We buy for a group of public hospitals by open tender. Porters walk kilometres a day with medicines, samples and meals, and we want an indoor delivery robot with compartments to take these rounds.

1. Four compartments, locked separately. Each opens by itself, only for the recipient, who confirms at the robot.
2. Each takes a box 300 × 140 × 200 mm high. Side by side, two must convert to one for a 300 × 300 × 200 mm box.
3. Payload 50 kg: 12.5 kg in each compartment.
4. At most 600 mm wide, 620 mm long, 1150 mm high (seated patients use it too) and 70 kg empty. It turns round within an 800 mm circle.
5. At least 1 m/s on the level; ramps of 1 in 12; sills of 20 mm.
6. Loaded, it stops from top speed within 0.5 m on the level, even if power fails, and holds on the ramp. It has a latching emergency stop. One porter can free and push it with a flat battery.
7. It steers round people, bed frames and table tops, and stops at stairs.
8. A moving door presses with at most 10 N at its free edge. An open door survives 100 N there.
9. A spilt 250 ml cup stays in its compartment on a level floor. Outer faces are wiped down daily.
10. It runs 10 hours a shift, driving half the time, on 24 V. It charges at our docks: two sprung, domed pins, 84 and 108 mm above the floor, 29 V, 8 A, reaching 15 mm past the dock's face. Parking errs by up to 25 mm sideways and 4 mm in height.
11. Our technicians change the battery with hand tools.
12. 1,000 a year, at a mid-market price.

The maker has a general machine and sheet-metal shop with welding and assembly, and regular suppliers of castings, forgings, plastics, rubber, extrusions, coatings and electronics.

# The design

**What the ward ramp and the sill ask for**

1. Load case. I design for 110 kg: 50 kg of payload and up to 60 kg of robot. A 1 in 12 ramp pulls with 110 × 9.81 × 0.083 = 90 N. With 2 % rolling resistance (22 N) the tyres must push with 112 N.

2. Sills add shock. I take three times the static load for the pieces that carry weight.

**Four boxes under 1150 mm**

3. Two by two. A single column at a tight 225 mm pitch ends at 316 + 4 × 225 = 1216 mm, too high. Four in a row need 560 mm for the boxes alone, which leaves only 40 mm for all walls and hinges within 600 mm. Two rows of two put the bay floors at 326 and 587.5 mm and the roof seam at 872 mm.

4. The screen head stands on the roof, with its glass sloping 25.5° from level. It ends at 1021 mm, low enough to read from a wheelchair.

5. The dividers are closed 4 mm walls that slide out of channels, so one row becomes one wide bay.

**Grip on six wheels**

6. Two hub motors drive on an axle under the middle. An axle at one end would swing the far corners through more than the 800 mm circle; in the middle, the farthest bumper corner sweeps a radius of 340 mm.

7. Fixed wheels would leave a drive wheel hanging on uneven floors, and a drive wheel on its own spring presses no harder when the robot is loaded. So each drive wheel shares a rocker with a leading caster. The pivot lies 70 mm ahead of the axle, the caster's contact 137 mm ahead, and the door-side casters' contacts 226 mm behind. A load centred over the axle puts 226/296 × 67/137 = 37 % on the drive wheels: 400 N at 110 kg.

8. Each motor must give 112 × 0.0825 / 2 = 4.6 N m on the ramp and is rated 7 N m (15 N m peak). At 116 rpm, the servo driver's limit, the 165 mm tyre runs at 1 m/s.

9. The rocker turns on a 16 mm steel pin in bronze bushes. A 28 mm rubber sleeve in a 40 mm window, 49 mm below the pin, stops it at asin(6/49) = 7° each way. Cellular PU rings beside the sleeve spring and damp it.

10. Spring-applied brakes of 6 N m sit on both hubs: 12 / 0.0825 = 145 N at the tyres, against 90 N on the ramp. A knob behind the rear hatch frees both by cord, without power.

**Seeing floor, beds and table tops**

11. The robot travels with its doors trailing. A lidar looks out of a 36 mm slot between base and cabinet at the leading end. One depth camera looks 40° down for stairs, another 20° up for table tops. A third depth camera, a wide-angle camera and an ultrasonic pair watch the door side, and ribbon switches lie under both rubber bumpers.

**Doors that may meet a hand**

12. Each door hangs on an extruded arm that reaches round the pillar's edge. A 25 mm gearmotor on the hinge line needs 12.5 mm of radius, and the pillar's skin leaves 12. So it stands beside the hinge and works through a 13 mm crank, a link and a 16 mm lever.

13. A slip clutch limits the door to 1.2 N m: 1.2 / 0.221 = 5.4 N at the free edge. The worst leverage, near 70° open, asks 1.2 × 12.6 / 9.9 = 1.5 N m of the motor, which is rated 1.6. A clutch at its upper tolerance asks 1.7, still under the motor's peak of 1.9. The crank's 137° at 90°/s take 1.5 s.

14. A solenoid bolt locks each door. The strike has a ramp, so a door also slams shut without power.

**Spills and wiping**

15. The bays are lined with formed ABS trays. A 5 mm sill and a 5 mm ridge under the divider hold about 0.3 l in each bay. Screws and plugs seal, and each lower bolt rises through a 6 mm collar with a wiper.

**Power and leads**

16. The battery is a 24 V, 25 Ah pack (630 Wh), low between the wheels. Two nickel-plated brass bars meet the dock's pins.

17. Motor and battery leads stay under the base deck. Trunk and Ethernet leads have loops for 120 mm of lift, so the cabinet comes up before it is unplugged. The roof's leads and the lidar's have loops too.

**Making 1,000 a year**

- Outer skins: injection-moulded ABS, mostly 3 mm, with draft on the faces that slide along the mould. The volume pays for moulds. Two door-skin moulds serve four doors, since each skin also fits turned over on the other side.
- Frames, decks and brackets: laser cut and bent, as 1,000 a year is too few for stamping dies. Belly plate (4 mm) and cabinet deck (3 mm) are S355 for the sill shocks; most other sheet is DC01.
- Axle carriers and rocker posts: milled 6061-T6. Round posts and pins: turned.
- Hinge arms: sawn from a 6063-T6 extrusion.
- Bay liners: vacuum formed, both on one tool.
- Bumpers: compression-moulded EPDM. Pads, mats and seals: die-cut foam.
- Bought: hub motors with brakes, casters, gearmotors, latches, battery, servo driver, computers, sensors, touchscreen.

**Assembly**

1. Fit casters, base posts and the two rockers to the belly plate.
2. Add the service panel, then the base deck with driver and power board, then the computer.
3. Lower the base shell; fit bumpers and contacts; clamp in the hub motors from below.
4. Build the cabinet's foot aside, plug in its leads, set it on the neck posts and screw it down from above.
5. Fit lower liner, shelf, upper liner and ceiling in turn, then dividers and the four door units.
6. Add side panels, cameras, rear cover and pillars.
7. Fit the top plate and its boards; slide the roof home with the head on it.
8. Slide in the lidar, close its cover, and fit the battery from below.

**Service**

With the belly 100 mm above the floor, four M4 screws let the battery down on its tray. That also uncovers the power board and servo driver. The lidar slides out to the rear after two screws.

**Check against the brief**

1. Four locked, self-opening compartments: met. That one opens only when its recipient confirms on the touchscreen rests on software: to be tested.
2. Boxes: met in size. Behind the strike a bay takes about 350 × 140 mm, and at the thrown bolts at least 216 mm of height is free. The wide box rests on the lower divider channel, 13 mm above the floor, and can rock: it needs bearers of that height beside the channel, which aren't in the model yet.
3. Payload 50 kg: torque suffices by the sums above; grip takes a friction of 112 / 400 = 0.28, to be tested. Belly plate, decks, shelf and rockers have yet to be worked out at three times the load.
4. Size: met, at 515 × 546 × 1021 mm over the bumpers. Mass: met, 55 kg. Turning circle: met, 680 mm.
5. Speed: met, 1 m/s. Ramp: met in torque, 4.6 of 7 N m; for grip see 3. Sills of 20 mm: missed. The leading casters are only 75 mm across and can't climb 20 mm from a standstill, so the robot takes sills at 0.6 m/s. I expect it to stall below about 0.45 m/s when empty on a slippery floor, and to overturn at 1 m/s. Larger leading casters farther forward must keep it upright at top speed; their size and place, and a longer base, have to be worked out and tested.
6. Stopping: 145 N / 110 kg = 1.32 m/s², so 0.38 m from 1 m/s where the tyres grip, which leaves the brakes 0.12 s to close; to be tested. Stopping in 0.5 m takes 110 N even if the brakes close at once, and more if they don't. Braking also turns the rockers and takes load off the drive wheels, which leaves about 330 N on them: a friction of 0.33, which the tyres have yet to show on a freshly mopped floor. From 1.2 m/s these brakes would need 0.54 m, and brakes of 8 N m, which could do it in 0.41 m, a friction of about 0.7. Ramps are driven at 0.6 m/s, because braking downhill from 1 m/s would take 110 / (2 × (145 − 90)) = 1 m. Holding on the ramp: the brakes suffice, 145 N against 90 N, but with the leading end downhill the tyres need a friction of about 90 / 330 = 0.27, to be tested. Emergency stop: it latches, but sits 154 mm above the floor, where ISO 13850 asks for 0.6 to 1.7 m. It must move up, and stays open until then. Release without power: the knob frees both brakes, its pull to be measured; pushing takes 22 N on the level and 112 N up the ramp.
7. Obstacles and stairs: to be tested.
8. Door force: 6 N with the clutch's springs at their upper tolerance; to be tested, as the linings' friction varies and a moving door adds its own momentum. Close to the hinge the same torque gives about 50 N. 100 N on an open door: to be tested. The arm sees 91 MPa, but each of the two stop screws takes about 690 N, and their bending has to be worked out first.
9. Spill: met only while the robot stands level, where 250 ml lies about 4 mm deep behind the 5 mm sill. When it pulls away the liquid runs toward the doors and tops the sill at about 9.81 × 1 / 200 = 0.05 m/s²: missed. On a ramp the sill won't hold it. So the robot comes with throw-away pads that soak up 250 ml, one to lie in each bay behind the strike; the model lacks them so far. How fast they do so has to be tested, and until then the miss stands. Daily wiping: to be tested, as some disinfectants can crack ABS.
10. Ten hours: 0.9 × 630 / 55 W = 10.3 h on an estimated draw; to be tested. A pack that has aged by 3 % falls short, so a larger one has to be worked out. Loaded and never stopping, I expect under 8 h. Docks: met; the bars lie 7 mm behind the bumper's nose, within the pins' 15 mm. They reach 42 mm to each side for the 25 mm, and 5 mm up and down for the 4 mm.
11. Battery change: met with hand tools. Two people would have to lift the robot onto blocks, so a ramped stand comes with the first robot, 100 − 40 = 60 mm high and open from under the battery out to the leading end; it isn't drawn yet. Its ramp rises 1 in 8, so one technician can push 60 kg up it with 60 × 9.81 × (0.124 + 0.02) = 85 N, and the brakes then hold the robot there.
12. Price: not costed; that has to be done before release.

One more weak spot is a heavy load high up. With 25 kg in the upper row I expect the door-side casters to lift at about 2.4 m/s², and brakes of 8 N m could reach 194 / 80 = 2.4 if the tyres didn't skid first. So the brakes have 6 N m, and the servo driver lets the motors brake no harder: 145 / 80 = 1.8 m/s². Heavy goods still belong in the lower row, near the middle.

**Tipping at sills**

The larger leading casters and the longer base aren't in the model below yet, and they hold up its release.

design.py (build123d, millimetres) builds the pieces and their assembly, and ends with product, the parts list, where each made piece names the folder of its shop programs. Part 1 of 5:

FILE: design.py
"""Four-bay indoor delivery robot. The doors face -y, the drive wheels' axis lies over y = 0."""

from functools import cache
from math import acos, asin, atan2, cos, degrees, hypot, radians, sin, tan

from build123d import *


SIDES = (1, -1)


def grid(pitch_u, pitch_v, at=(0, 0)):
    return [(at[0] + i * pitch_u / 2, at[1] + j * pitch_v / 2) for i in SIDES for j in SIDES]


# Mouldings. An outline is a list of corners (u, v, radius), anticlockwise.
WALL, THIN_WALL, RIB = 3, 2.5, 1.8
DRAFT, CORE_DRAFT, SHUT_OFF = 1, 0.6, 3  # upright faces lean to leave the mould
SEAM, TAPE = 0.6, 0.15
CORNER_R, SMALL_CORNER_R, ROOT_R = 1.5, 1, 0.8  # inside corners between walls, and round screw wells
BOSS_D, PILOT_D = 7, 2.8  # for 3.5 mm thread-forming screws
PEG_D, PEG_BORE, PEG_PROUD, INSERT_D, INSERT_HOLE, GROMMET_HOLE = 9, 6, 7, 5, 5.05, 13
CLEAR, CLOSE = {3: 3.4, 4: 4.5, 6: 6.6}, {4: 4.3, 8: 8.4}  # screw holes to ISO 273, medium and fine
FLOAT_HOLE = 5.5  # lets a cover grow and a flange settle round an M4 screw

# Base shell and bumpers
BASE_W, BASE_FRONT, BASE_REAR, BASE_R = 243, -275, 245, 95
SKIRT_Z, SEAM_Z, SHOULDER_Z, SLOT_Z, TRAY_Z = 38, 197, 205, 241, 277
SHOULDER_INSET, STEP_Y = 17, -93
ARCH_Z, ARCH_R, ARCH_FACE_R, ARCH_PROUD = 90, 107, 80, 5
STRIP_FRONT, STRIP_Z, STRIP_H, STRIP_T = -78, 60, 28, 4
BUMPER_Z, BUMPER_T, BUMPER_H, BUMPER_END, BUMPER_CAP, CAP_PROUD = 41, 9, 17, 108, 148, 2.5
BARB_Z, BARB_D, BARB_HEAD_D, BARB_X, BARB_Y = 55, 4, 5.6, (-90, 0, 90), 122  # studs that button the bumpers into the skirt
RIBBON_T, RIBBON_H, RIBBON_END, RIBBON_LEAD_X, RIBBON_LEAD_Z = 4, 10, 135, 82, 46.5
BUMPER_FOOT, BUMPER_WEB, NOSE_PROUD, NOSE_H = 2.5, 1.5, 3, 9  # the lip over the ribbon hangs on a thin web, and the leading one has a nose
STOP_Z, STOP_RECESS_D, STOP_RECESS, STOP_HOLE = 154, 62, 12, 22.3  # panel hole to IEC 60947-5-1
OVAL_Z, OVAL_L, OVAL_H, OVAL_DEPTH, BUTTON_D = 110, 38, 17, 1, 10
SHELL_WELLS = [(s * 171, 151) for s in SIDES]
SHELL_SCREWS = [(s * 207, -150) for s in SIDES] + [(s * 120, -250) for s in SIDES]
NECK_OPENING = [(-188, -232, 30), (188, -232, 30), (188, -87, 3), (-188, -87, 3)]
HATCH_W, HATCH_H, HATCH_Z, HATCH_SCREW_X = 150, 46, 152, 66
CONTACT_W, CONTACT_H, CONTACT_Z, CONTACT_PITCH, CONTACT_SCREW_X = 120, 44, 96, 24, 52
BAR_L, BAR_H, BAR_T, BAR_SCREW_X, BAR_SLEEVE_D = 84, 12, 6, 30, 6

# Cabinet skin
CAB_W, CAB_FRONT, CAB_R = 237, -235, 56
FLARE = [(190, 1), (198, 1), (206, 0.97), (214, 0.85), (222, 0.68), (230, 0.5), (238, 0.32), (246, 0.15), (254, 0.03), (262, 0), (270, 0)]
DOOR_MID, DOOR_PITCH, DOOR_GAP, DOOR_TAIL, DOOR_CORNER = 579, 270, 2, -193, 24
CENTRE_GAP, TAIL_GAP, PILLAR_FRONT, ROOF_Z = 1.6, 3, -197, 872
PILLAR_X, PILLAR_FOOT_Y, PILLAR_TOP_Y, PILLAR_EAR_Y = 220, -33, 60, 67
WINDOWS = {"upper": [(-129, 652, 6), (-55, 652, 6), (-27, 812, 6), (-129, 812, 6)],
           "lower": [(-129, 415, 6), (-96, 415, 6), (-64, 602, 6), (-129, 602, 6)]}
WINDOW_BEVEL, COLLAR_X, WINDOW_FLOOR_X, INSERT_WALL = 5, 230, 211, 2
PANEL_W, PANEL_REAR, PANEL_R, PANEL_EDGE_R = 214, 232, 118, 16
PANEL_X, PANEL_FOOT, PANEL_TOP, COVER_Y, COVER_FOOT = 104, 328, 845, 195, 338
COVER_TOP = PANEL_TOP + 1.5
TRAY_RIM = [(-21, 398), (237, 336)]
TRAY_FRONT, TRAY_GROWTH = -84, 3.2
TRAY_WELLS = [(s * x, y) for s in SIDES for x, y in ((160, -50), (120, 160))]
PILLAR_PEGS = [(-108, 350), (-52, 450), (-108, 627), (-35, 627)]
PILLAR_SCREWS = [(-108, 855), (0, 855)]
PANEL_SCREWS = [(s * x, y) for s in SIDES for x, y in ((178, 60), (165, 140))]
COVER_SCREWS = [(s * 72, z) for s in SIDES for z in (385, 790)]
BROWS, BROW_W, BROW_H = [(780, -40), (420, 20)], 96, 26  # height and tilt of the cameras that look ahead
DEPTH_CAMERA, LENS_OPENING, CAMERA_SCREWS = (60, 15, 10), (54, 10), [(s * 22.5, 0) for s in SIDES]
CAMERA_GAP, CAMERA_KNEE, CAMERA_FOOT, CAMERA_FOOT_SCREW = 1.5, 11, 20, 13  # those ahead stand on brackets, clear of the cover
TRIM_SCREW_X, FASCIA_SCREW_Z, LINTEL_SCREW_Z = (-160, -75, 75, 160), 300, 855
SONAR_X, SONAR_Z, SONAR_D = 16, 253, 16

# Doors
DOOR_H, DOOR_BACK = DOOR_PITCH - DOOR_GAP, -217
PANEL_BOSSES = [(x, s * 90) for s in SIDES for x in (20, 40, 168)]
ARM_BOSS_X, ARM_BOSS_Z, ARM_BOSS_D, DOOR_RIB_Z, DOOR_RIB = (100, 175), 26, 10, 70, 1.4
ARM_BOSSES = [(x, s * ARM_BOSS_Z) for s in SIDES for x in ARM_BOSS_X]

# Roof: height, half width, front, rear, front radius, rear radius
CROWN = [(880, 243, -264, 248, 60, 92), (918, 198, -206, 228, 60, 120), (922, 160, -196, 221, 40, 100), (953, 125, -161, 205, 25, 70)]
PLINTH_Z, RAMP_FOOT, RAMP_TOP = 927, -105, -58
STRIPE = [(-152, 922.6, 0), (182, 922.6, 2), (168, 936, 3), (102, 936, 2), (102, 929, 2), (-152, 925, 0)]
STRIPE_T, STRIPE_LAMP = 1.5, (151, 112)
TAIL_H, TAIL_WIDTH, TAIL_INSET = 11, 12, 1.5
ANTENNA_Y, ANTENNA_L, ANTENNA_W, ANTENNA_H = 176, 92, 30, 5
ROOF_STUDS = [(s * x, y) for s in SIDES for x, y in ((185, -198), (208, 40))]  # hook into keyholes of the top plate
ROOF_SCREWS, ROOF_SLIDE, STUD_D, STUD_HEAD_D, SKID_W = [(s * 194, 202) for s in SIDES], 10, 5, 9, 22

# Head; its own y runs up the glass from the lower edge, its z out of the glass
HEAD_Y, HEAD_Z, HEAD_TILT = -211.5, 947.5, 25.5
HEAD_W, HEAD_TOP, CHIN_END, CHIN_BEND, CHIN_SLOPE = 148, 171, -60, -16, 37
HEAD_RIM = [(180, -9), (-7, -28), (-43, -32.5), (-47, -38.5), (-70, -38.5)]
GLASS_W, GLASS_H, GLASS_T, LCD_W, LCD_H, LCD_T = 281, 166, 1.4, 229, 149, 5
GLASS_PLAY, GLASS_BED_R, GLASS_RAMP = 0.4, 0.7, 3.5
CAMERA_Y, CAMERA_RING_D, CAMERA_NECK_D = -34, 30, 16
HEAD_BOSS_X, HEAD_WELL_Y, HEAD_BRACKET_Y, HEAD_BOSS_Z = 122, (88, 145), 116, -14
HEAD_FOOT_SCREWS, HEAD_LEAD = [(s * 40, -151) for s in SIDES], (88, -145)
POD = [(-43, 873, 6), (43, 873, 6), (47, 894, 3), (-47, 894, 3)]
POD_FRONT, POD_WALL, POD_Z, POD_SCREW_X, PANE_T = -249, 2, 883.5, 36, 2

# Chassis
BELLY_Z, BELLY_T, BASE_DECK_Z, BASE_DECK_T = 40, 4, 191, 3
EDGE_BREAK = 0.3  # on the belly's rim and openings, where hands lift the robot; cut but not drawn
BELLY_TOP, BASE_DECK_TOP = BELLY_Z + BELLY_T, BASE_DECK_Z + BASE_DECK_T
POSTS, POST_D, POST_THREAD = [(164, -120), (-164, -120), (65, 105), (-65, 105)], 18, 14
WHEEL_D, WHEEL_W, TRACK = 165, 50, 424
AXLE_Z, AXLE_D, AXLE_FLATS, AXLE_END, AXLE_COLLAR_D = WHEEL_D / 2, 16, 14, 125, 20
BRAKE_X, BRAKE_D, BRAKE_L = 164, 84, 22
# A knob behind the hatch pulls a lever on each brake by a Bowden cord; the lever's pivot is given by its radius and its distance from the brake's back
BRAKE_PIVOT, BRAKE_CORD_R, BRAKE_LEVER, BRAKE_LEVER_SWING, KNOB_STROKE, KNOB_STEM = (46, 17.5), 74, (10, 5), 18, 9, 24
CAP_T, CAP_L, CAP_SCREWS = 10, 48, grid(20, 30)
MOTOR_WAYS = [(121, 52), (160, 96)]  # axle and brake drop out through the belly
# Each axle carrier rocks on a pin between its drive wheel and a leading caster, so the drive wheels carry 37 % of any load.
# The pin lies high and well ahead: the tyres skid before braking can lift the door side's casters.
CARRIER_X, CARRIER_W, CARRIER_Z, PIVOT_Y, PIVOT_Z, ROCK = 142, 36, 76, 70, 164, 7
ROCKER_PIN_D, PIN_SEAT, END_FLOAT, ROCKER_POST, ROCKER_POST_THREAD = 16, 3, 0.4, (16, 20), 15
BUSH_D, BUSH_L, BUSH_FLANGE_D, BUSH_FLANGE_T = 20, 16, 24, 2
BUFFER_Z, BUFFER_D, BUFFER_BORE, BUFFER_WINDOW = 115, 28, 15, 40
SPRING_L = 9  # a ring of cellular PU each side of the buffer fills the window, and springs and damps the carrier: 30 N/mm the pair, 1.3 N m a degree
LEADING_Y, LEADING_H, LEADING_D, LEADING_TRAIL, STEM_D, STEM_L = 157, 103, 75, 20, 12, 20
LEADING_OPENING, WHEEL_OPENING = (152, 124), (96, 187)  # tyre and brake stay clear while the buffer is squeezed
CARRIER_PROFILE = [(-CAP_L / 2, CARRIER_Z, 2), (CAP_L / 2, CARRIER_Z, 10), (84, 90, 14), (98, LEADING_H, 14), (175, LEADING_H, 2), (175, 125, 6), (140, 130, 20),
                   (82, 181, 16), (60, 181, 16), (-CAP_L / 2, 104, 10)]
NECK_POSTS = POSTS + [(s * CARRIER_X, PIVOT_Y) for s in SIDES]
CASTERS = [(s * 120, -206) for s in SIDES]
CASTER_H, CASTER_D, CASTER_W, CASTER_TRAIL, CASTER_PLATE_T, CASTER_OPENING = 84, 63, 44, 20, 3, 116
CASTER_SCREWS = grid(60, 40)
HAT_T, HAT_W, HAT_HALF, HAT_FOOT = 3, 64, 56, 82
HAT_SCREWS, BRIDGE_SCREWS = grid(146, 40), grid(89, 20)
THRESHOLD_Y = -228
BATTERY, BATTERY_Y, BATTERY_PAD, STRAP_T, STRAP_W = (190, 130, 85), -20, 3, 1.5, 80
STRAP_SCREWS, BATTERY_OPENING, BATTERY_SCREWS = grid(56, BATTERY[1] + 26), (200, 176), grid(140, 194)
BATTERY_PLUG_AT, BATTERY_PLUG, BATTERY_PLUG_IN = (50, 105), (16, 8), 7  # XT60
LIDAR_AT, LIDAR_D, LIDAR_Z, LIDAR_H = (0, 172), 54, 221, 51
LIDAR_FOOT, LIDAR_SCREWS, LIDAR_FEET = 56, grid(43, 43), grid(36, 98)
LIDAR_SEAT, LIDAR_COVER_W, SLED_SCREWS = 34, 76, [(s * 16, 206.5) for s in SIDES]  # the lidar slides out to the rear on its sled
DRIVER_AT, DRIVER, DRIVER_SCREWS = (75, -32), (97, 150, 31), grid(60, 138)
COMPUTER_AT, COMPUTER, COMPUTER_SCREWS = (0, -148), (160, 84, 40), grid(148, 60)
POWER_AT, POWER_BOARD, DOOR_BOARD_AT, DOOR_BOARD = (-65, -57), (100, 200), (0, 45), (170, 110)
DISPLAY_AT, DISPLAY_BOARD = (0, -75), (110, 76)
BOARD_T, BOARD_EDGE, STANDOFF_H, STANDOFF_D = 1.6, 5, 10, 4.2
RESISTOR_AT, RESISTOR, RESISTOR_SCREWS = (0, 160), (50, 29, 16), [(s * 19.85, s * 10.7) for s in SIDES]
CLINCH_HOLE, CLINCH_BODY = {3: 4.2, 4: 5.4, 6: 8.7}, {3: (6.3, 1.5), 4: (7.9, 2), 6: (11, 4)}
DECK_PORTS, PORT_D = [(112, -130), (-134, -130)], 26
TRUNK_SOCKET, TRUNK_PLUG_H, ETHERNET_AT, ETHERNET_PLUG, ETHERNET_REACH = (136, -158), 36, (-155, 214), (12, 8), 18  # the plugs between base and cabinet
MOTOR_LEAD_X, MOTOR_LEAD_Y, CROSS_RUN_Y, TIE_H = (75, 45), 88, -188, 7
SERVICE_Y, SERVICE_SCREWS = 218, [(s * 30, 200) for s in SIDES]
SWITCH_X, BREAKER_X, SOCKET_X, KNOB_X, HATCH_SPACER, STOP_STROKE = -42, -13, 14, 43, 25, 4

# Middles of the plugs on the two boards; the door board repeats one channel (x, y, turn) for each door
POWER_PLUGS = {"battery": (-33, 46), "driver": (-34, -18), "contacts": (-30, 91), "socket": (-14, 91), "rear bumper": (13.5, 92), "switch": (29, 91),
               "stop A": (-34, -92), "stop B": (-23.25, -92), "front bumper": (-12, -92), "computer": (13, -92), "trunk": (31, -88), "resistor": (-35.5, 13),
               "right brake": (-42, -55), "left brake": (42, -64), "button": (-42, -76), "release": (36.25, -73.5)}
DOOR_PLUGS = {"trunk": (18, -46), "display": (-18, -47), "right stripe": (25, 48), "left stripe": (-25, 48), "tail": (-11, 48)}
CHANNELS = [(s * 62, row * 25, 90 - s * 90) for row in (-1, 1) for s in SIDES]
CHANNEL_PLUGS = {"motor": (15, 11), "latch": (15, -4), "light": (15, -15), "shut": (3, -17), "open": (-8, -17)}
PLUG_H, XT60_REACH = 7, 16

# Cabinet frame and bays
FRAME_X, FRAME_T, FRAME_FRONT, FRAME_REAR, FRAME_FOOT, FRAME_LIP = 194, 2, -128, 105, 294, 210
BAY_FRONT, BAY_REAR, BAY_R = -212, 222, 90
DECK_Z, DECK_T, SHELF_Z, CEILING_Z, TOP_T = 316, 3, 577.5, 839, 2
FLANGE, FLANGE_SCREW = 22, 14
SIDE_SCREW_Y, REAR_SCREW_X, REAR_FRAME_W = (-85, -5, 70), (-45, 45), 85
DECK_BEND_R, LATCH_TONGUE, BEND_RELIEF = 6, 54, 4  # the deck is of S355; its latches sit on a flat tongue between two front flanges
SIDE_FLANGE, DECK_FLANGE = (SIDE_SCREW_Y[0] - 12, SIDE_SCREW_Y[-1] + 12), POSTS[0][1] - 20  # the side flanges of the deck run on past the front posts
REAR_WINDOW_W, REAR_WINDOWS = 116, [(349, 422), (452, 565), (614, 755)]
TOP_POSTS, TOP_POST_D = [(s * x, y) for s in SIDES for x, y in ((150, -165), (80, 130))], 14
BAY_W, BAY_DEPTH, LINER_H, LINER_R, LINER_T, MAT_T = 180, 422, 250.5, 86, 3, 4
SILL_H, RIM_SEAL, WIPER_D, WIPER_H, ACCESS_HOLE = 5, (8, 6), 12, 4.5, 12
LINER_SCREWS = [(s * 150, y) for s in SIDES for y in (-185, 90)]
DECK_WINDOW = (-100, 100, -184, -88)  # over the chassis computer
TRUNK_TIES = (400, 540, 700)
RELEASE_X, RELEASE_Z = 22, (832, 322)  # pull rings of the latches, behind the rear cover
DIVIDER_PLAY, COLLAR_HOLE, COLLAR_H = 3, 9, 6
DIVIDER_T, RAIL_W, RAIL_H, RAIL_WALL, RAIL_L, EDGE_W, EDGE_L, DOOR_STOP_L = 4, 8, 8, 1.7, 380, 24, 226, 168
SPEAKERS, SPEAKER_D, SPEAKER_SCREWS = [(s * 135, 150) for s in SIDES], 50, grid(42, 42)
TRUNK_PORT, DOOR_PORT, LATCH_PORT = (203, -75), (208, -138), (85, -185)
TOP_PORTS = [(s * x, y) for s in SIDES for x, y in (TRUNK_PORT, DOOR_PORT, LATCH_PORT)]
BAY_LIGHT_AT, BAY_LIGHT_L, LIGHT_PORT_X, LIGHT_PORT_D = (95, -135), 120, 172, 14
LIGHT_PORTS = [(s * LIGHT_PORT_X, BAY_LIGHT_AT[1]) for s in SIDES]

# Door drive of the right side, with z = 0 at the door's middle
HINGE, MOTOR_AT, DOOR_SWING = (222, -172), (206, -149), 100
LEVER_R, LEVER_ANGLE, CRANK_R, LINK_L, LINK_BOW = 16, 143, 13, 26, 6
SHAFT_D, SHAFT_PLAY, SHAFT_FLAT, LEVER_FLATS, HINGE_BUSH_D, HINGE_BUSH_FLANGE = 8, 0.04, 2.95, 6, 10, 1
UNIT_HALF, UNIT_T, UNIT_X, UNIT_SCREWS = 108, 4, 191, [(203, z) for z in (-88, 0, 88)]
LEVER_Z, LEVER_T, LINK_T, PIN_D = 109.3, 6, 2, 4
# Slip clutch: disc springs press two friction washers with 270 N, so it slips at 1.2 N m, 5 N at the door's edge.
# Their screw seats on the shaft's end by its shoulder; 0.5 more or less in the stack gives 240 to 300 N, and the springs are solid after 1.0.
FRICTION_D, FRICTION_T, CLUTCH_WASHER_T, DISC_D, DISC_T, DISCS = 16, 1, 3, 15, 0.5, 7
CLUTCH_SHOULDER_D, CLUTCH_SHOULDER, DISC_STACK = 5, 6, 4.5
ARM_H, ARM_T, ARM_HUB_R, ARM_FOOT_Y, ARM_KNEE_X, ARM_TOE_X = 72, 4.5, 8.5, -224.5, 192, 90
ARM_PIN_D, ARM_PIN_L, ARM_PIN_Z, LEVER_TIP_R, STOP_HEAD_D = 3, 16, 20, 5, 7
MOTOR_D, MOTOR_L, MOTOR_BOSS_D, MOTOR_SCREW_PITCH = 25, 74, 9, 19
FLAG_R, FLAG_TIP_R, SHUT_SWITCH_R, SHUT_SWITCH_COVER, OPEN_SWITCH_R, END_SWITCH_GAP = 27, 4, 24, 1, 14, 0.8
LATCH_AT, LATCH_H, LATCH_STROKE, BOLT_D, BOLT_THROW, BOLT_TAPER, LATCH_SCREW_PITCH = (30, -196), 28, 10, 6, 24, 3, 34
MOTOR_SHAFT_D, MOTOR_FLAT, SUNK_HEAD_D, SHAFT_THREAD, LEVER_HUB_R, CRANK_HUB_R = 6, 2.5, 6.72, 10, 8, 7.5
STRIKE_Z, STRIKE_W, STRIKE_SLOT, STRIKE_RAMP, STRIKE_RISE, GUARD_RISE = 110, 34, (11, 8.5), 30, 9.5, 8.5
DOOR_PANEL_T, SEAL_T = 2, 4  # the seal is soft open-cell PU foam against dust and rattle: 1 kPa when squeezed by its quarter


HEAD = Location((0, HEAD_Y, HEAD_Z), (HEAD_TILT, 0, 0))
UP, DOWN, FORE, AFT, RIGHT, LEFT = (0, 0, 1), (0, 0, -1), (0, -1, 0), (0, 1, 0), (1, 0, 0), (-1, 0, 0)


# Planes, outlines and features that many pieces share

def level(z):
    return Plane.XY.offset(z)


def side_plane(x):
    return Plane.YZ.offset(x)


def front_plane(y):
    return Plane.XZ.offset(-y)


def slope(angle):
    return tan(radians(angle))


def oblong(u0, u1, v0, v1, r=0):
    return [(u0, v0, r), (u1, v0, r), (u1, v1, r), (u0, v1, r)]


def centred(width, height, r=0, at=(0, 0)):
    return oblong(at[0] - width / 2, at[0] + width / 2, at[1] - height / 2, at[1] + height / 2, r)


def symmetric(right_half):
    return [*right_half, *[(-u, v, r) for u, v, r in reversed(right_half)]]


def plan(half_width, front, rear, front_r, rear_r):
    return symmetric([(half_width, front, front_r), (half_width, rear, rear_r)])


def outline(corners, inset=0):
    """The face inside rounded corners, with every side moved in by inset."""
    points, runs = [Vector(u, v) for u, v, _ in corners], []
    for k, point in enumerate(points):
        come, go = (point - points[k - 1]).normalized(), (points[(k + 1) % len(points)] - point).normalized()
        turn = atan2(come.cross(go).Z, come.dot(go))
        point = point + Vector(UP).cross(come + go) * (inset / (1 + come.dot(go)))
        r = corners[k][2] and max(corners[k][2] - (inset if turn > 0 else -inset), 0.5)
        leg = r * abs(tan(turn / 2))
        runs.append((point - come * leg, point + (go - come).normalized() * r * (1 / cos(turn / 2) - 1), point + go * leg, r))
    edges = []
    for k, (start, middle, end, r) in enumerate(runs):
        if (start - runs[k - 1][2]).length > 1e-5:
            edges.append(Edge.make_line(runs[k - 1][2], start))
        if r:
            edges.append(Edge.make_three_point_arc(start, middle, end))
    return Face(Wire(edges))


def pad(corners, plane, depth, draft=0, inset=0):
    """An outline extruded from a plane; with draft it narrows on its way."""
    with BuildPart() as part:
        if draft:
            loft([plane * outline(corners, inset), plane.offset(depth) * outline(corners, inset + abs(depth) * slope(draft))], ruled=True)
        else:
            extrude(plane * outline(corners, inset), depth, dir=plane.z_dir)
    return part.part


def pins(plane, places, d, depth, draft=0):
    """Round bosses or holes from a plane; with draft they widen on their way."""
    way, far = plane.z_dir * (1 if depth > 0 else -1), d / 2 + abs(depth) * slope(draft)
    seats = [Plane(plane.from_local_coords(place), z_dir=way) for place in places]
    return [Solid.make_cone(d / 2, far, abs(depth), seat) if draft else Solid.make_cylinder(d / 2, abs(depth), seat) for seat in seats]


def drill(plane, places, d, depth):
    add(pins(plane, places, d, depth), mode=Mode.SUBTRACT)


def bosses(plane, places, depth, within, room, d=BOSS_D, bore=PILOT_D):
    """Cored bosses from their tips on a plane to the wall."""
    with BuildPart() as cores:
        add(pins(plane, places, bore, depth, -CORE_DRAFT))
        add(room, mode=Mode.INTERSECT)
    with BuildPart() as part:
        add(pins(plane, places, d, depth, DRAFT))
        add(within, mode=Mode.INTERSECT)
        add(cores.part, mode=Mode.SUBTRACT)
    return part.part


def folded(path, t, plane, width):
    """Sheet of thickness t to the left of a path, bent to an inside radius of t, or to a corner's own third size."""
    points = [Vector(*p[:2]) for p in path]
    ways = [(b - a).normalized() for a, b in zip(points, points[1:])]
    near, far = [], []
    for corner, point, come, go in zip(path, points, [ways[0], *ways], [*ways, ways[-1]]):
        turn, r = come.cross(go).Z, corner[2] if len(corner) > 2 else t
        other = point + Vector(UP).cross(come + go) * (t / (1 + come.dot(go)))
        radii = (0, 0) if abs(turn) < 1e-6 else (r + t, r) if turn > 0 else (r, r + t)
        near.append((point.X, point.Y, radii[0]))
        far.append((other.X, other.Y, radii[1]))
    return pad(near + far[::-1], plane, width)


def turned(profile):
    """A half section of (radius, height) points revolved about z."""
    with BuildPart() as part:
        with BuildSketch(Plane.XZ):
            Polygon(*profile, align=None)
        revolve(axis=Axis.Z)
    return part.part


def mirrored(piece, about=Plane.YZ):
    with BuildPart() as part:
        add(piece)
        mirror(about=about, mode=Mode.REPLACE)
    return part.part


def rim_at(part, z):
    return [edge for edge in part.edges() if abs(edge.start_point().Z - z) + abs(edge.end_point().Z - z) < 0.01]


def creases(part, angle=20):
    """The edges at which two faces meet at more than this angle."""
    sides = {}
    for face in part.faces():
        for edge in face.edges():
            sides.setdefault(edge, []).append(face.normal_at(edge @ 0.5))
    return [edge for edge, normals in sides.items() if normals[0].get_angle(normals[-1]) > angle]


def inside_corners(part):
    """The creases at which each face looks toward the other."""
    def hollow(edge):
        one, other = [face.normal_at(edge @ 0.5) for face in faces if edge in faces[face]]
        return part.part.is_inside(edge @ 0.5 + (one - other).normalized() * 0.2)

    faces = {face: set(face.edges()) for face in part.faces()}
    return ShapeList(edge for edge in creases(part) if hollow(edge))


# The skin. A body with inset 0 is a cover's outside; inset by its wall, it is the room within.

BASE_PLAN = plan(BASE_W, BASE_FRONT, BASE_REAR, BASE_R, BASE_R)
CAB_PLAN = plan(CAB_W, CAB_FRONT, BASE_REAR, CAB_R, BASE_R)
REAR_PLAN = plan(PANEL_W, CAB_FRONT, PANEL_REAR, 0, PANEL_R)
BASE_FACE = Plane((0, BASE_FRONT - SEAM_Z * slope(DRAFT), 0), RIGHT, (0, -1, slope(DRAFT)))
BASE_SIDE = Plane((BASE_W + SEAM_Z * slope(DRAFT), 0, 0), AFT, (1, 0, slope(DRAFT)))


def base_band(z0, z1, inset):
    return pad(BASE_PLAN, level(z0), z1 - z0, DRAFT, inset + (z0 - SEAM_Z) * slope(DRAFT))


@cache
def base_body(inset):
    foot, shoulder, top = SKIRT_Z - inset, SHOULDER_Z - inset / 4, SLOT_Z - inset
    arch = [(-ARCH_R, -30, 0), (ARCH_R, -30, 0), (ARCH_R, ARCH_Z + ARCH_R, ARCH_R), (-ARCH_R, ARCH_Z + ARCH_R, ARCH_R)]
    run = (ARCH_R - ARCH_FACE_R) / ARCH_PROUD
    blister = pad(arch, BASE_SIDE.offset(-inset - 0.5), ARCH_PROUD + 0.5, degrees(atan2(run, 1)), -run / 2)
    with BuildPart() as part:
        loft([*[level(z) * outline(BASE_PLAN, inset + (z - SEAM_Z) * slope(DRAFT)) for z in (foot, shoulder)],
              level(top) * outline(BASE_PLAN, SHOULDER_INSET + 0.65 * inset)], ruled=True)
        fillet(rim_at(part, shoulder), 10 - inset)
        fillet(rim_at(part, top), 6 - inset)
        add([blister, blister.mirror(Plane.YZ)])
        split(bisect_by=level(foot))
        add(pad(oblong(-300, 300, -400, STEP_Y + inset), level(SEAM_Z - inset), 60, -DRAFT), mode=Mode.SUBTRACT)
        add(pins(level(SEAM_Z - inset), SHELL_WELLS, 13 + 1.6 * inset, 60, DRAFT), mode=Mode.SUBTRACT)
        if inset == WALL:
            fillet([edge for edge in creases(part) if edge.center().Z > BASE_DECK_Z], CORNER_R)
        elif not inset:
            fillet([edge for edge in rim_at(part, SEAM_Z) if edge.center().Y > STEP_Y - 0.1], SMALL_CORNER_R)
    return part.part


def neck_opening():
    return pad(NECK_OPENING, level(SEAM_Z - 6), 60, -3)


def lidar_mouth(front, inset=0, drop=0):
    """Widens upward and to the rear by the shut-off angle."""
    sides = symmetric([(LIDAR_COVER_W / 2 + (y - BASE_REAR) * slope(SHUT_OFF), y, 0) for y in (front, BASE_REAR + 10)])
    return pad(sides, level(SEAM_Z - drop), 80 + drop, -SHUT_OFF, inset + drop * slope(SHUT_OFF))


def lidar_opening():
    return lidar_mouth(LIDAR_AT[1] + (SLOT_Z - SEAM_Z) * slope(SHUT_OFF))


def lead_notches():  # for the ribbon switches
    return pad(oblong(RIBBON_LEAD_X - 3, RIBBON_LEAD_X + 3, BASE_FRONT - 5, BASE_REAR + 5), level(SKIRT_Z), RIBBON_H + 1, 3)


def barb_seats(way):
    """Planes on the skirt's face round one end of the base."""
    end, r = BASE_REAR - BASE_R if way > 0 else BASE_FRONT + BASE_R, BASE_R + (SEAM_Z - BARB_Z) * slope(DRAFT)
    rays = [((x, end), (0, way)) for x in BARB_X]
    rays += [((s * (BASE_W - BASE_R), y), (s, lean)) for s in SIDES for y, lean in ((end, way), (way * BARB_Y, 0))]
    return [Plane((*centre, BARB_Z), z_dir=(*out, 0)).offset(r) for centre, out in rays]


def moulded_shell():
    with BuildPart() as part:
        add(base_body(0))
        add([base_body(WALL), neck_opening(), lidar_opening(), lead_notches()], mode=Mode.SUBTRACT)
        drill(level(SEAM_Z), SHELL_WELLS + SHELL_SCREWS, FLOAT_HOLE, -WALL)
        drill(level(SLOT_Z), [LIDAR_AT], LIDAR_D + 6, -WALL)
        drill(level(SLOT_Z), NECK_POSTS[2:], POST_D + 3, -WALL)
        with Locations(BASE_FACE.location * Pos(0, STOP_Z)):
            CounterSinkHole(STOP_RECESS_D / 2 + 0.2, STOP_RECESS_D / 2 + SMALL_CORNER_R, WALL, 90)
        drill(BASE_FACE, [(0, OVAL_Z)], BUTTON_D + 0.2, -WALL)
        add(pad(centred(OVAL_L, OVAL_H, OVAL_H / 2, (0, OVAL_Z)), BASE_FACE, -OVAL_DEPTH), mode=Mode.SUBTRACT)
        for width, height, z in ((HATCH_W, HATCH_H, HATCH_Z), (CONTACT_W, CONTACT_H, CONTACT_Z)):
            add(pad(centred(width, height, 6, (0, z)), front_plane(BASE_REAR + 5), 10, inset=-0.8), mode=Mode.SUBTRACT)
    return part.part


def make_base_shell():
    with BuildPart() as part:
        add(moulded_shell())
        for seat in barb_seats(1) + barb_seats(-1):
            drill(seat.offset(1), [(0, 0)], BARB_D + 0.2, -WALL - 2)
    return part.part


SLED_Y = LIDAR_AT[1] + LIDAR_SEAT + 2 * FRAME_T


def lidar_cover_body(inset):
    """Follows the shell's shoulder; its top falls outward by the draft."""
    front, foot = LIDAR_AT[1] - 10, SEAM_Z - 30
    skirt = [(BASE_REAR + (SEAM_Z - z) * slope(DRAFT), z, r) for z, r in ((foot, 0), (SHOULDER_Z, 10))]
    with BuildPart() as part:
        add(pad([(front, foot, 0), *skirt, (BASE_REAR - SHOULDER_INSET, SLOT_Z - 0.3, 6), (front, SLOT_Z + 0.4, 0)], side_plane(-60), 120, inset=inset))
        add(pins(front_plane(SLED_Y + THIN_WALL - inset), SLED_SCREWS, 9 + 1.6 * inset, -50, DRAFT), mode=Mode.SUBTRACT)
    return part.part


def lidar_notch():
    return pins(level(SLOT_Z - 5), [LIDAR_AT], LIDAR_D + 6, 10)


def lidar_cover_extent():
    return lidar_mouth(LIDAR_AT[1] - 10, SEAM / 2, 30)


def make_lidar_cover():
    with BuildPart() as part:
        add(lidar_cover_body(0) - lidar_cover_body(THIN_WALL))
        add(lidar_cover_extent(), mode=Mode.INTERSECT)
        add(pad(oblong(-60, 60, SEAM_Z, TRAY_Z), front_plane(LIDAR_AT[1] + SEAM), -80, CORE_DRAFT, SEAM / 2), mode=Mode.INTERSECT)
        add(lidar_notch(), mode=Mode.SUBTRACT)
        drill(front_plane(SLED_Y), SLED_SCREWS, FLOAT_HOLE, -THIN_WALL)
    return part.part


def strip_extent():
    notch = pad(centred(CONTACT_W + 2, 40, at=(0, BASE_REAR)), level(CONTACT_Z - CONTACT_H / 2 - 1), STRIP_H, -SHUT_OFF)  # passes the contact block
    return pad(oblong(-300, 300, STRIP_FRONT, 300), level(STRIP_Z), STRIP_H, SHUT_OFF) - notch


def make_rub_strip():
    """A band from one wheel arch round the rear to the other."""
    with BuildPart() as part:
        add(strip_extent() & base_body(-STRIP_T))
        add(base_body(-TAPE), mode=Mode.SUBTRACT)
    return part.part


def bumper_ring(proud):
    top = BUMPER_Z + BUMPER_H + proud
    with BuildPart() as part:
        add(base_band(BUMPER_Z - proud, top, -BUMPER_T - proud))
        fillet(rim_at(part, top), 5)
    return part.part


def end_of_base(way, start, length=300):
    return pad(centred(600, length, at=(0, way * (start + length / 2))), level(SKIRT_Z - 1), 40, DRAFT)


def bumper_nose():
    with BuildPart() as part:
        add(base_band(BUMPER_Z, BUMPER_Z + NOSE_H, -BUMPER_T - NOSE_PROUD))
        fillet(rim_at(part, BUMPER_Z + NOSE_H), NOSE_PROUD - 0.5)
        add(end_of_base(1, BUMPER_CAP), mode=Mode.INTERSECT)
    return part.part


def ribbon_room(way):
    """Holds the ribbon switch, and runs on up between foot and lip to the web."""
    top, lip = BUMPER_Z + RIBBON_H + 1, -RIBBON_T - 0.5
    foot = pad(BASE_PLAN, level(top), BUMPER_H, -DRAFT, (top - SEAM_Z) * slope(DRAFT) - BUMPER_FOOT)
    return (base_band(SKIRT_Z - 1, BUMPER_Z + BUMPER_H - BUMPER_WEB, lip) - foot) & end_of_base(way, RIBBON_END - 5)


def bumper(way):
    neck = -WALL - 0.2
    barb = turned([(0, neck - 2.5), (1.2, neck - 2.5), (BARB_HEAD_D / 2, neck), (BARB_D / 2, neck), (BARB_D / 2, 1), (0, 1)])
    with BuildPart() as part:
        add(bumper_ring(0) & end_of_base(way, BUMPER_END))
        add(bumper_nose() if way > 0 else bumper_ring(CAP_PROUD) & end_of_base(way, BUMPER_END, BUMPER_CAP - BUMPER_END))
        add(base_band(SKIRT_Z - 1, SEAM_Z, -TAPE), mode=Mode.SUBTRACT)
        add(ribbon_room(way), mode=Mode.SUBTRACT)
        add([seat * barb for seat in barb_seats(way)])
    return part.part


def make_front_bumper():
    return bumper(-1)


def make_rear_bumper():
    return bumper(1)


def make_stop_bezel():
    rim, hole, floor = STOP_RECESS_D / 2, STOP_HOLE / 2, -STOP_RECESS
    with BuildPart() as part:
        with BuildSketch(Plane.XZ):
            add(outline([(hole, floor, 0), (hole, floor - 2, 0), (rim - 2.5, floor - 2, SMALL_CORNER_R + 2), (rim, 0, SMALL_CORNER_R), (rim + 2, 0, 0),
                         (rim + 1.5, 1.2, 0), (rim - 1.5, 1.2, 0), (rim - 4.2, floor, SMALL_CORNER_R)]))
        revolve(axis=Axis.Z)
    return part.part


@cache
def cabinet_body(inset):
    """The cabinet's front and sides, flaring out to the base."""
    sections = []
    for (z, share), below, above in zip(FLARE, [FLARE[0], *FLARE], [*FLARE[1:], FLARE[-1]]):
        lean = (CAB_FRONT - BASE_FRONT) * (below[1] - above[1]) / (above[0] - below[0])
        front = CAB_FRONT + share * (BASE_FRONT - CAB_FRONT) + inset * (hypot(1, lean) - 1)
        sections.append(level(z) * outline(plan(CAB_W + share * (BASE_W - CAB_W), front, BASE_REAR, CAB_R + share * (BASE_R - CAB_R), BASE_R), inset))
    with BuildPart() as part:
        loft(sections)
        extrude(sections[-1], ROOF_Z + 10 - FLARE[-1][0])
    return part.part


def door_opening():
    half = DOOR_PITCH + DOOR_GAP / 2
    return pad(oblong(-300, DOOR_TAIL + TAIL_GAP, DOOR_MID - half, DOOR_MID + half, DOOR_CORNER + DOOR_GAP), side_plane(-300), 600)


def front_trim(z0, z1, screw_z, rib_z):
    with BuildPart() as part:
        add(cabinet_body(0) - cabinet_body(WALL))
        add(pad(oblong(-300, 300, -300, PILLAR_FRONT - SEAM), level(z0), z1 - z0), mode=Mode.INTERSECT)
        add(door_opening(), mode=Mode.SUBTRACT)
        add(pad(centred(600, RIB - 0.4, at=(0, rib_z)), front_plane(BAY_FRONT - 1), 30, -CORE_DRAFT) & cabinet_body(WALL / 2))
        add(bosses(front_plane(BAY_FRONT), [(x, screw_z) for x in TRIM_SCREW_X], 30, cabinet_body(WALL / 2), cabinet_body(WALL)))
    return part.part


def make_fascia():
    with BuildPart() as part:
        add(front_trim(SEAM_Z + SEAM, DOOR_MID, FASCIA_SCREW_Z, FASCIA_SCREW_Z + 6))
        add(pins(front_plane(CAB_FRONT + 5), [(s * SONAR_X, SONAR_Z) for s in SIDES], SONAR_D + 2, 20, DRAFT), mode=Mode.SUBTRACT)
    return part.part


def make_lintel():
    return front_trim(DOOR_MID, ROOF_Z - SEAM, LINTEL_SCREW_Z, LINTEL_SCREW_Z + 12)


@cache
def pillar_body(inset, draft=DRAFT):
    foot, top, ear = SEAM_Z + SEAM, ROOF_Z - SEAM, ROOF_Z - TAIL_H
    neck = STEP_Y - 1
    shape = [(-260, foot, 0), (neck, foot, 0), (neck, TRAY_Z, 8), (PILLAR_FOOT_Y, TRAY_Z, 5), (PILLAR_TOP_Y, ear, 0), (PILLAR_EAR_Y, ear, 0),
             (PILLAR_EAR_Y, top, 0), (-260, top, 0)]
    with BuildPart() as part:
        add(pad(shape, side_plane(PILLAR_X - inset), 30, draft, 0.8 * inset))
        add(cabinet_body(inset), mode=Mode.INTERSECT)
        if inset == WALL:
            fillet([edge for edge in creases(part) if edge.center().X > PILLAR_X], CORNER_R)
    return part.part


def window_openings():
    throat = CAB_W - WINDOW_BEVEL
    with BuildPart() as part:
        for window in WINDOWS.values():
            loft([side_plane(x) * outline(window, inset) for x, inset in ((COLLAR_X - 1, 0.2), (throat, 0), (CAB_W + 1, -WINDOW_BEVEL - 1))], ruled=True)
    return part.part


def pillar_nose():
    nose, skin = oblong(-400, PILLAR_FRONT, 0, 1000), side_plane(COLLAR_X)
    return [pad(nose, skin, 20), pad(nose, skin, -20, -SHUT_OFF)]


@cache
def make_right_pillar():
    frame = FRAME_X + FRAME_T
    with BuildPart() as part:
        add(pillar_body(0))
        add([pillar_body(WALL), *pillar_nose(), door_opening()], mode=Mode.SUBTRACT)
        for window in WINDOWS.values():
            add(pad(window, side_plane(COLLAR_X), CAB_W - COLLAR_X - WALL / 2, -40, -THIN_WALL))
            fillet([edge for edge in part.edges(Select.NEW) if abs(edge.center().X - CAB_W + WALL) < 0.01], CORNER_R)
        add(window_openings(), mode=Mode.SUBTRACT)
        add(bosses(side_plane(frame - PEG_PROUD), PILLAR_PEGS, 50, cabinet_body(WALL / 2), cabinet_body(WALL), PEG_D, PEG_BORE))
        add(bosses(side_plane(frame), PILLAR_SCREWS, 50, cabinet_body(WALL / 2), cabinet_body(WALL), PEG_D, INSERT_HOLE))
    return part.part


def make_left_pillar():
    return mirrored(make_right_pillar())


def insert_body(row, inset):
    with BuildPart() as part:
        add(pad(WINDOWS[row], side_plane(COLLAR_X + inset), WINDOW_FLOOR_X - COLLAR_X, DRAFT, inset - INSERT_WALL))
        fillet(part.faces().sort_by(Axis.X)[0].edges(), SMALL_CORNER_R + INSERT_WALL - inset)
    return part.part


def window_insert(row):
    with BuildPart() as part:
        add(insert_body(row, 0))
        add(insert_body(row, INSERT_WALL), mode=Mode.SUBTRACT)
    return part.part


def make_upper_right_insert():
    return window_insert("upper")


def make_lower_right_insert():
    return window_insert("lower")


def make_upper_left_insert():
    return mirrored(window_insert("upper"))


def make_lower_left_insert():
    return mirrored(window_insert("lower"))


@cache
def panel_body(inset):
    """The rear of the cabinet; its top falls outward by the draft."""
    with BuildPart() as part:
        add(pad(REAR_PLAN, level(TRAY_Z), ROOF_Z - TRAY_Z, inset=inset))
        split(bisect_by=Plane((PANEL_X, 0, PANEL_TOP - inset), z_dir=(-slope(CORE_DRAFT), 0, -1)))
        fillet([edge for edge in part.faces().sort_by(Axis.Z)[-1].edges() if edge.center().Y > TRAY_FRONT], PANEL_EDGE_R - inset)
    return part.part


def panel_extent():
    shape = [(PILLAR_FOOT_Y - 12, PANEL_FOOT, 0), (300, PANEL_FOOT, 0), (300, ROOF_Z, 0), (PILLAR_TOP_Y - 22, ROOF_Z, 0)]
    return pad(shape, side_plane(PANEL_X), 150, SHUT_OFF)


@cache
def make_right_panel():
    with BuildPart() as part:
        add(panel_body(0) - panel_body(WALL))
        add(panel_extent(), mode=Mode.INTERSECT)
        feet = [(y, z) for y in (45, 92) for z in (360, 540, 720)]  # rest on the side frame
        add(bosses(side_plane(FRAME_X + FRAME_T + 0.3), feet, 30, panel_body(WALL / 2), panel_body(WALL), PEG_D, PEG_BORE))
        drill(level(PANEL_TOP), PANEL_SCREWS, FLOAT_HOLE, -6)
    return part.part


def make_left_panel():
    return mirrored(make_right_panel())


def brow_face(z, tilt):
    out, up = cos(radians(tilt)), sin(radians(tilt))
    return Plane((0, CAMERA_FOOT_Y + CAMERA_KNEE * abs(up) + CAMERA_BACK * out, z), RIGHT, (0, out, up))


CAMERA_FOOT_Y, CAMERA_BACK = BAY_REAR + 2 * FRAME_T, WALL + CAMERA_GAP + DEPTH_CAMERA[2]
BROW_FACES = [brow_face(*brow) for brow in BROWS]
CAMERA_SEATS = [face.offset(-CAMERA_BACK) for face in BROW_FACES]


def lens_openings():
    width, height = LENS_OPENING
    return [pad(centred(width, height, 2, (0, face.offset(-WALL / 4).origin.Z)), front_plane(face.origin.Y - 10), -20, -SHUT_OFF, 0.5) for face in BROW_FACES]


@cache
def cover_body(inset):
    profile = [(COVER_Y - 10, TRAY_Z, 0), (PANEL_REAR, TRAY_Z, 0), (PANEL_REAR, COVER_TOP - 0.5, PANEL_EDGE_R - 3), (COVER_Y - 10, COVER_TOP, 0)]
    with BuildPart() as part:
        add(pad(profile, side_plane(-200), 400, inset=inset))
        for face in BROW_FACES:
            root = -BROW_H / 2 if face.y_dir.Y > 0 else BROW_H / 2
            add(pad(centred(BROW_W, 2 * BROW_H, 5, (0, root)), face.offset(-inset), -40, -10, inset))
        add(pins(front_plane(BAY_REAR + FRAME_T + WALL - inset), COVER_SCREWS, 11 + 1.6 * inset, -12, 10), mode=Mode.SUBTRACT)
    return part.part


def cover_extent():
    return pad(oblong(SEAM - PANEL_X, PANEL_X - SEAM, COVER_FOOT, ROOF_Z), front_plane(COVER_Y), -60, CORE_DRAFT)


def make_rear_cover():
    with BuildPart() as part:
        add(cover_body(0) - cover_body(WALL))
        add(cover_extent(), mode=Mode.INTERSECT)
        fillet(inside_corners(part), SMALL_CORNER_R)
        drill(front_plane(BAY_REAR), COVER_SCREWS, FLOAT_HOLE, -10)
        add(lens_openings(), mode=Mode.SUBTRACT)
        with BuildSketch(front_plane(PANEL_REAR)):
            with Locations((0, 490), (0, 730)), GridLocations(56, 9, 2, 5):
                SlotOverall(40, 3)
        extrude(amount=WALL, mode=Mode.SUBTRACT)
    return part.part


@cache
def tray_body(inset):
    with BuildPart() as part:
        add(pad(REAR_PLAN, level(TRAY_Z + inset), 150, -DRAFT, inset - TRAY_GROWTH))
        fillet([edge for edge in rim_at(part, TRAY_Z + inset) if edge.center().Y > TRAY_FRONT], 9 - inset)
        add(pins(level(DECK_Z - WALL + inset), TRAY_WELLS, 12 + 1.6 * inset, -50, 3), mode=Mode.SUBTRACT)
    return part.part


def above_tray():
    (y0, z0), (y1, z1) = TRAY_RIM
    return pad([(-200, z0, 0), (y0, z0, 0), (y1, z1, 0), (400, z1, 0), (400, 500, 0), (-200, 500, 0)], side_plane(-300), 600)


def before_tray():
    return pad(oblong(-300, 300, -400, TRAY_FRONT), level(TRAY_Z - 100), 300, SHUT_OFF, -100 * slope(SHUT_OFF))


def make_cabinet_tray():
    apron = centred(2 * PANEL_W - 14, THIN_WALL, at=(0, TRAY_FRONT + 3))  # closes the lidar slot
    with BuildPart() as part:
        add(tray_body(0))
        add([tray_body(WALL), above_tray(), before_tray()], mode=Mode.SUBTRACT)
        fillet(inside_corners(part).filter_by(GeomType.CIRCLE), CORNER_R)
        add(pad(apron, level(TRAY_Z), SLOT_Z + 1 - TRAY_Z, CORE_DRAFT))
        fillet(part.edges(Select.LAST).group_by(Axis.Z)[-1], SMALL_CORNER_R)
        drill(level(DECK_Z), TRAY_WELLS, FLOAT_HOLE, -WALL)
        drill(level(TRAY_Z), NECK_POSTS[2:], POST_D + 3, WALL)
    return part.part


def door_body(inset):
    return pad(CAB_PLAN, level(-200), 400, inset=inset)


def door_extent():
    half = DOOR_H / 2
    return pad([(-300, -half, 0), (DOOR_TAIL, -half, 0), (DOOR_TAIL, half, DOOR_CORNER), (-300, half, 0)], side_plane(CENTRE_GAP / 2), 300)

@cache
def make_door_skin_a():
    """Upper right and, turned over, lower left. Unbroken ribs pass round the arm's foot, and low ones under it tie its bosses to them."""
    within, room, back, foot = door_body(WALL / 2), door_body(WALL), front_plane(DOOR_BACK), front_plane(ARM_FOOT_Y)
    frame = oblong(3, 300, 2 - DOOR_H / 2, DOOR_H / 2 - 2, 4)
    toe, flank, half = ARM_TOE_X - 2, ARM_H / 2 + 2, DOOR_RIB / 2
    ribs = [oblong(4, 300, s * z - half, s * z + half) for s in SIDES for z in (flank, DOOR_RIB_Z)] + [centred(DOOR_RIB, DOOR_H - 6, at=(toe, 0))]
    ties = [oblong(toe, ARM_BOSS_X[-1], s * ARM_BOSS_Z - half, s * ARM_BOSS_Z + half) for s in SIDES]
    ties += [centred(DOOR_RIB, 2 * DOOR_RIB_Z, at=(x, 0)) for x in ARM_BOSS_X]
    with BuildPart() as part:
        add(door_body(0) - room)
        add(door_extent(), mode=Mode.INTERSECT)
        add((pad(frame, back, 20, -CORE_DRAFT) - pad(frame, back, 20, CORE_DRAFT, RIB - 0.3)) & within)
        for tips, plane in ((ribs, back), (ties, foot.offset(0.3))):
            for rib in tips:
                add(pad(rib, plane, 20, -CORE_DRAFT) & within)
        add(bosses(back, PANEL_BOSSES, 20, within, room))
        add(bosses(foot, ARM_BOSSES, 20, within, room, ARM_BOSS_D))
        drill(foot, ARM_BOSSES, INSERT_D, ARM_FOOT_Y - CAB_FRONT - WALL)
    return part.part


def make_door_skin_b():
    """Lower right and, turned over, upper left."""
    return mirrored(make_door_skin_a(), Plane.XY)


def crown(rows, inset):
    with BuildPart() as part:
        loft([level(z - inset) * outline(plan(*sizes), inset / 2) for z, *sizes in rows], ruled=True)
    return part.part


@cache
def roof_body(inset):
    top = CROWN[-1][0]
    seat = [(-300, PLINTH_Z, 0), (RAMP_FOOT, PLINTH_Z, 20), (2 * RAMP_TOP - RAMP_FOOT, 2 * top - PLINTH_Z, 0), (-300, 2 * top - PLINTH_Z, 0)]
    with BuildPart() as part:
        add(crown(CROWN, inset))
        fillet(rim_at(part, top - inset), 16 - inset)
        fillet(rim_at(part, CROWN[1][0] - inset), 14 - inset)
        extrude(part.faces().sort_by(Axis.Z)[0], 30, dir=DOWN)
        add(pad(CAB_PLAN, level(ROOF_Z - 4 * inset), 120, DRAFT, inset * (1 - 4 * slope(DRAFT))), mode=Mode.INTERSECT)
        add(pad(seat, side_plane(-200), 400, inset=-inset), mode=Mode.SUBTRACT)
        if inset == WALL:
            fillet([edge for edge in creases(part) if edge.center().Z > ROOF_Z], CORNER_R)
    return part.part


def stripe_lamp_holes():
    return pins(level(PLINTH_Z - 4), [(s * STRIPE_LAMP[0], STRIPE_LAMP[1]) for s in SIDES], 6, 20, 3)


def make_roof():
    within, room = roof_body(WALL / 2), roof_body(WALL)
    with BuildPart() as part:
        add(roof_body(0) - room)
        add(bosses(level(ROOF_Z + TOP_T), ROOF_STUDS + ROOF_SCREWS, 60, within, room, PEG_D, INSERT_HOLE))
        fillet([edge for edge in inside_corners(part) if edge.length > 3 * PEG_D], SMALL_CORNER_R)  # roots of the bosses and of the hump
        for x, y in ROOF_STUDS:  # skids bridge the keyholes while the roof slides home
            for s in SIDES:
                add(pad(oblong(*sorted((x + s * (PEG_D / 2 - 1), x + s * SKID_W / 2)), y - 0.7, y + 0.7), level(ROOF_Z + TOP_T), 60, -CORE_DRAFT) & within)
        drill(level(PLINTH_Z), HEAD_FOOT_SCREWS, CLEAR[4], -WALL)
        drill(level(PLINTH_Z), [HEAD_LEAD], 22, -WALL)
        drill(level(CROWN[-1][0]), [(0, ANTENNA_Y)], 12.5, -WALL)
        drill(front_plane(CAB_FRONT), [(s * POD_SCREW_X, POD_Z) for s in SIDES], 3.9, -5)
        drill(front_plane(CAB_FRONT), [(0, POD_Z)], 10, -5)  # lead of the depth camera
        add(stripe_lamp_holes(), mode=Mode.SUBTRACT)
    return part.part


def stripe_bed(proud):
    """The flank of the roof's hump, carried on below its foot."""
    foot, top = CROWN[2:]
    return crown([[a + (a - b) / 4 for a, b in zip(foot, top)], top], -proud)


def stripe_extent():
    return pad(STRIPE, side_plane(170), -60)


@cache
def make_right_stripe():
    with BuildPart() as part:
        add(stripe_extent())
        add(stripe_bed(STRIPE_T + TAPE), mode=Mode.INTERSECT)
        add(stripe_bed(TAPE), mode=Mode.SUBTRACT)
    return part.part


def make_left_stripe():
    return mirrored(make_right_stripe())


def tail_body(inset):
    top = level(ROOF_Z + inset)
    with BuildPart() as part:
        add(pad(CAB_PLAN, top, -TAIL_H, 3, TAIL_INSET + inset))
        fillet(rim_at(part, ROOF_Z + inset - TAIL_H), 4 - inset)
        add(pad(CAB_PLAN, top, -TAIL_H, -3, TAIL_INSET + TAIL_WIDTH - inset), mode=Mode.SUBTRACT)
        add(pad(oblong(-300, 300, PILLAR_EAR_Y + SEAM, 300), top, -TAIL_H, 3, inset), mode=Mode.INTERSECT)
    return part.part


def make_tail_diffuser():
    with BuildPart() as part:
        add(tail_body(0))
        add(tail_body(WALL), mode=Mode.SUBTRACT)
    return part.part


def below_bezel(drop=0):
    return pad([(y, z - drop, 0) for y, z in [(260, HEAD_RIM[0][1]), *HEAD_RIM[:-1], (-150, HEAD_RIM[-1][1]), (-150, -150), (260, -150)]], side_plane(-250),
               500)


def chin_z(y):
    return (y - CHIN_BEND) * slope(CHIN_SLOPE)


GLASS = oblong(-GLASS_W / 2, GLASS_W / 2, 0, GLASS_H, 3)
CHIN = Plane((0, CAMERA_Y, chin_z(CAMERA_Y)), RIGHT, (0, -slope(CHIN_SLOPE), 1))


@cache
def bezel_body(inset):
    """The glass lies in a pocket; the room within steps down under it by a rounded ramp."""
    bed = -GLASS_T - TAPE
    crest = [(200, bed, 0), (-GLASS_RAMP, bed, 3), (-2 * GLASS_RAMP, 0, 6)] if inset else [(200, 0, 0)]
    profile = [(-90, -80, 0), (200, -80, 0), *crest, (CHIN_BEND, 0, 20), (-90, chin_z(-90), 0)]
    with BuildPart() as part:
        add(pad(plan(HEAD_W, CHIN_END, HEAD_TOP, 32, 9), level(-50), 60, DRAFT, inset - 0.7))
        add(pad(profile, side_plane(-200), 400, inset=inset), mode=Mode.INTERSECT)
        top = [face for face in part.faces() if face.normal_at().Z > 0.5]
        fillet([edge for edge in part.edges() if sum(edge in face.edges() for face in top) == 1], 4 - inset)
        if not inset:
            add(pad(GLASS, level(bed), 5, inset=-GLASS_PLAY), mode=Mode.SUBTRACT)
            fillet(rim_at(part, bed), GLASS_BED_R)
    return part.part


def bezel_openings():
    camera = pad(centred(CAMERA_NECK_D + 0.4, CAMERA_NECK_D + 0.4, 7, (0, CAMERA_Y + 1)), level(-26), 40, -SHUT_OFF, 0.3)
    pod = pad(oblong(-POD[2][0] - 0.5, POD[2][0] + 0.5, -80, CHIN_END + 6, 2), level(-46), 60, -SHUT_OFF, 0.3)
    return [camera, pod]


def make_screen_bezel():
    with BuildPart() as part:
        add(bezel_body(0))
        add([bezel_body(THIN_WALL), below_bezel(), *bezel_openings()], mode=Mode.SUBTRACT)
        add(pad(centred(LCD_W + 3, LCD_H + 3, 2, (0, GLASS_H / 2)), level(0), -8), mode=Mode.SUBTRACT)
        places = [(s * HEAD_BOSS_X, y) for s in SIDES for y in (*HEAD_WELL_Y, HEAD_BRACKET_Y)]
        add(bosses(level(HEAD_BOSS_Z), places, 20, bezel_body(THIN_WALL / 2), bezel_body(THIN_WALL)))
    return part.part


def in_head(x, y, z):
    return (HEAD.inverse() * Pos(x, y, z)).position


HEAD_WELLS = [(s * HEAD_BOSS_X, y) for s in SIDES for y in HEAD_WELL_Y]


def head_wells(inset):
    return pins(level(HEAD_BOSS_Z - THIN_WALL + inset), HEAD_WELLS, 9 + 1.6 * inset, -50, DRAFT)


@cache
def head_back_body(inset):
    toe, heel = in_head(0, -215, PLINTH_Z), in_head(0, -122, PLINTH_Z)
    profile = [(toe.Y, toe.Z, 0), (heel.Y, heel.Z, 8), (HEAD_TOP - 2, -24, 8), (HEAD_TOP + 1, 0, 0), (toe.Y, 0, 0)]
    section = [(18 - HEAD_W, -70, 0), (HEAD_W - 18, -70, 0), (HEAD_W + 3, 5, 0), (-HEAD_W - 3, 5, 0)]
    with BuildPart() as part:
        add(pad(profile, side_plane(-200), 400, inset=inset))
        add(pad(section, front_plane(200), 250, inset=inset), mode=Mode.INTERSECT)
        flanks = [face for face in part.faces() if abs(face.normal_at().X) > 0.9]
        fillet([edge for face in flanks for edge in face.edges() if edge.center().Z < -8 and edge.center().Y > 0], 5 - inset)
        add(head_wells(inset), mode=Mode.SUBTRACT)
    return part.part


def head_back_openings():
    holes = [(place, 7) for place in HEAD_FOOT_SCREWS] + [(HEAD_LEAD, 22)]
    return [pins(Plane(in_head(*place, PLINTH_Z + 1)).offset(10), [(0, 0)], d - 1, -30, 3)[0] for place, d in holes]


def head_back_toe():
    return pad(oblong(-200, 200, -50, 16.5), level(0), -80)


def make_head_back():
    with BuildPart() as part:
        add(head_back_body(0))
        add(below_bezel() + pins(level(HEAD_BOSS_Z), HEAD_WELLS, 20, -30), mode=Mode.INTERSECT)
        add([head_back_body(THIN_WALL), head_back_toe(), *head_back_openings()], mode=Mode.SUBTRACT)
        fillet(inside_corners(part), ROOT_R)
        drill(level(HEAD_BOSS_Z), HEAD_WELLS, 3.9, -THIN_WALL)
    return part.part


def make_camera_ring():
    rim, neck = CAMERA_RING_D / 2, CAMERA_NECK_D / 2
    return turned([(6, -3), (neck - 0.3, -3), (neck, -2.7), (neck, 0), (rim, 0), (rim, 1.5), (rim - 1.5, 3), (6, 3)])  # M12 x 0.5 lens mount


ROOF_FACE = Plane((0, CAB_FRONT - ROOF_Z * slope(DRAFT), 0), RIGHT, (0, -1, slope(DRAFT)))


def pod_body(inset):
    with BuildPart() as part:
        add(pad(POD, front_plane(POD_FRONT + inset), -20, -DRAFT, inset + 0.3))
        split(bisect_by=ROOF_FACE.offset(-inset))
    return part.part
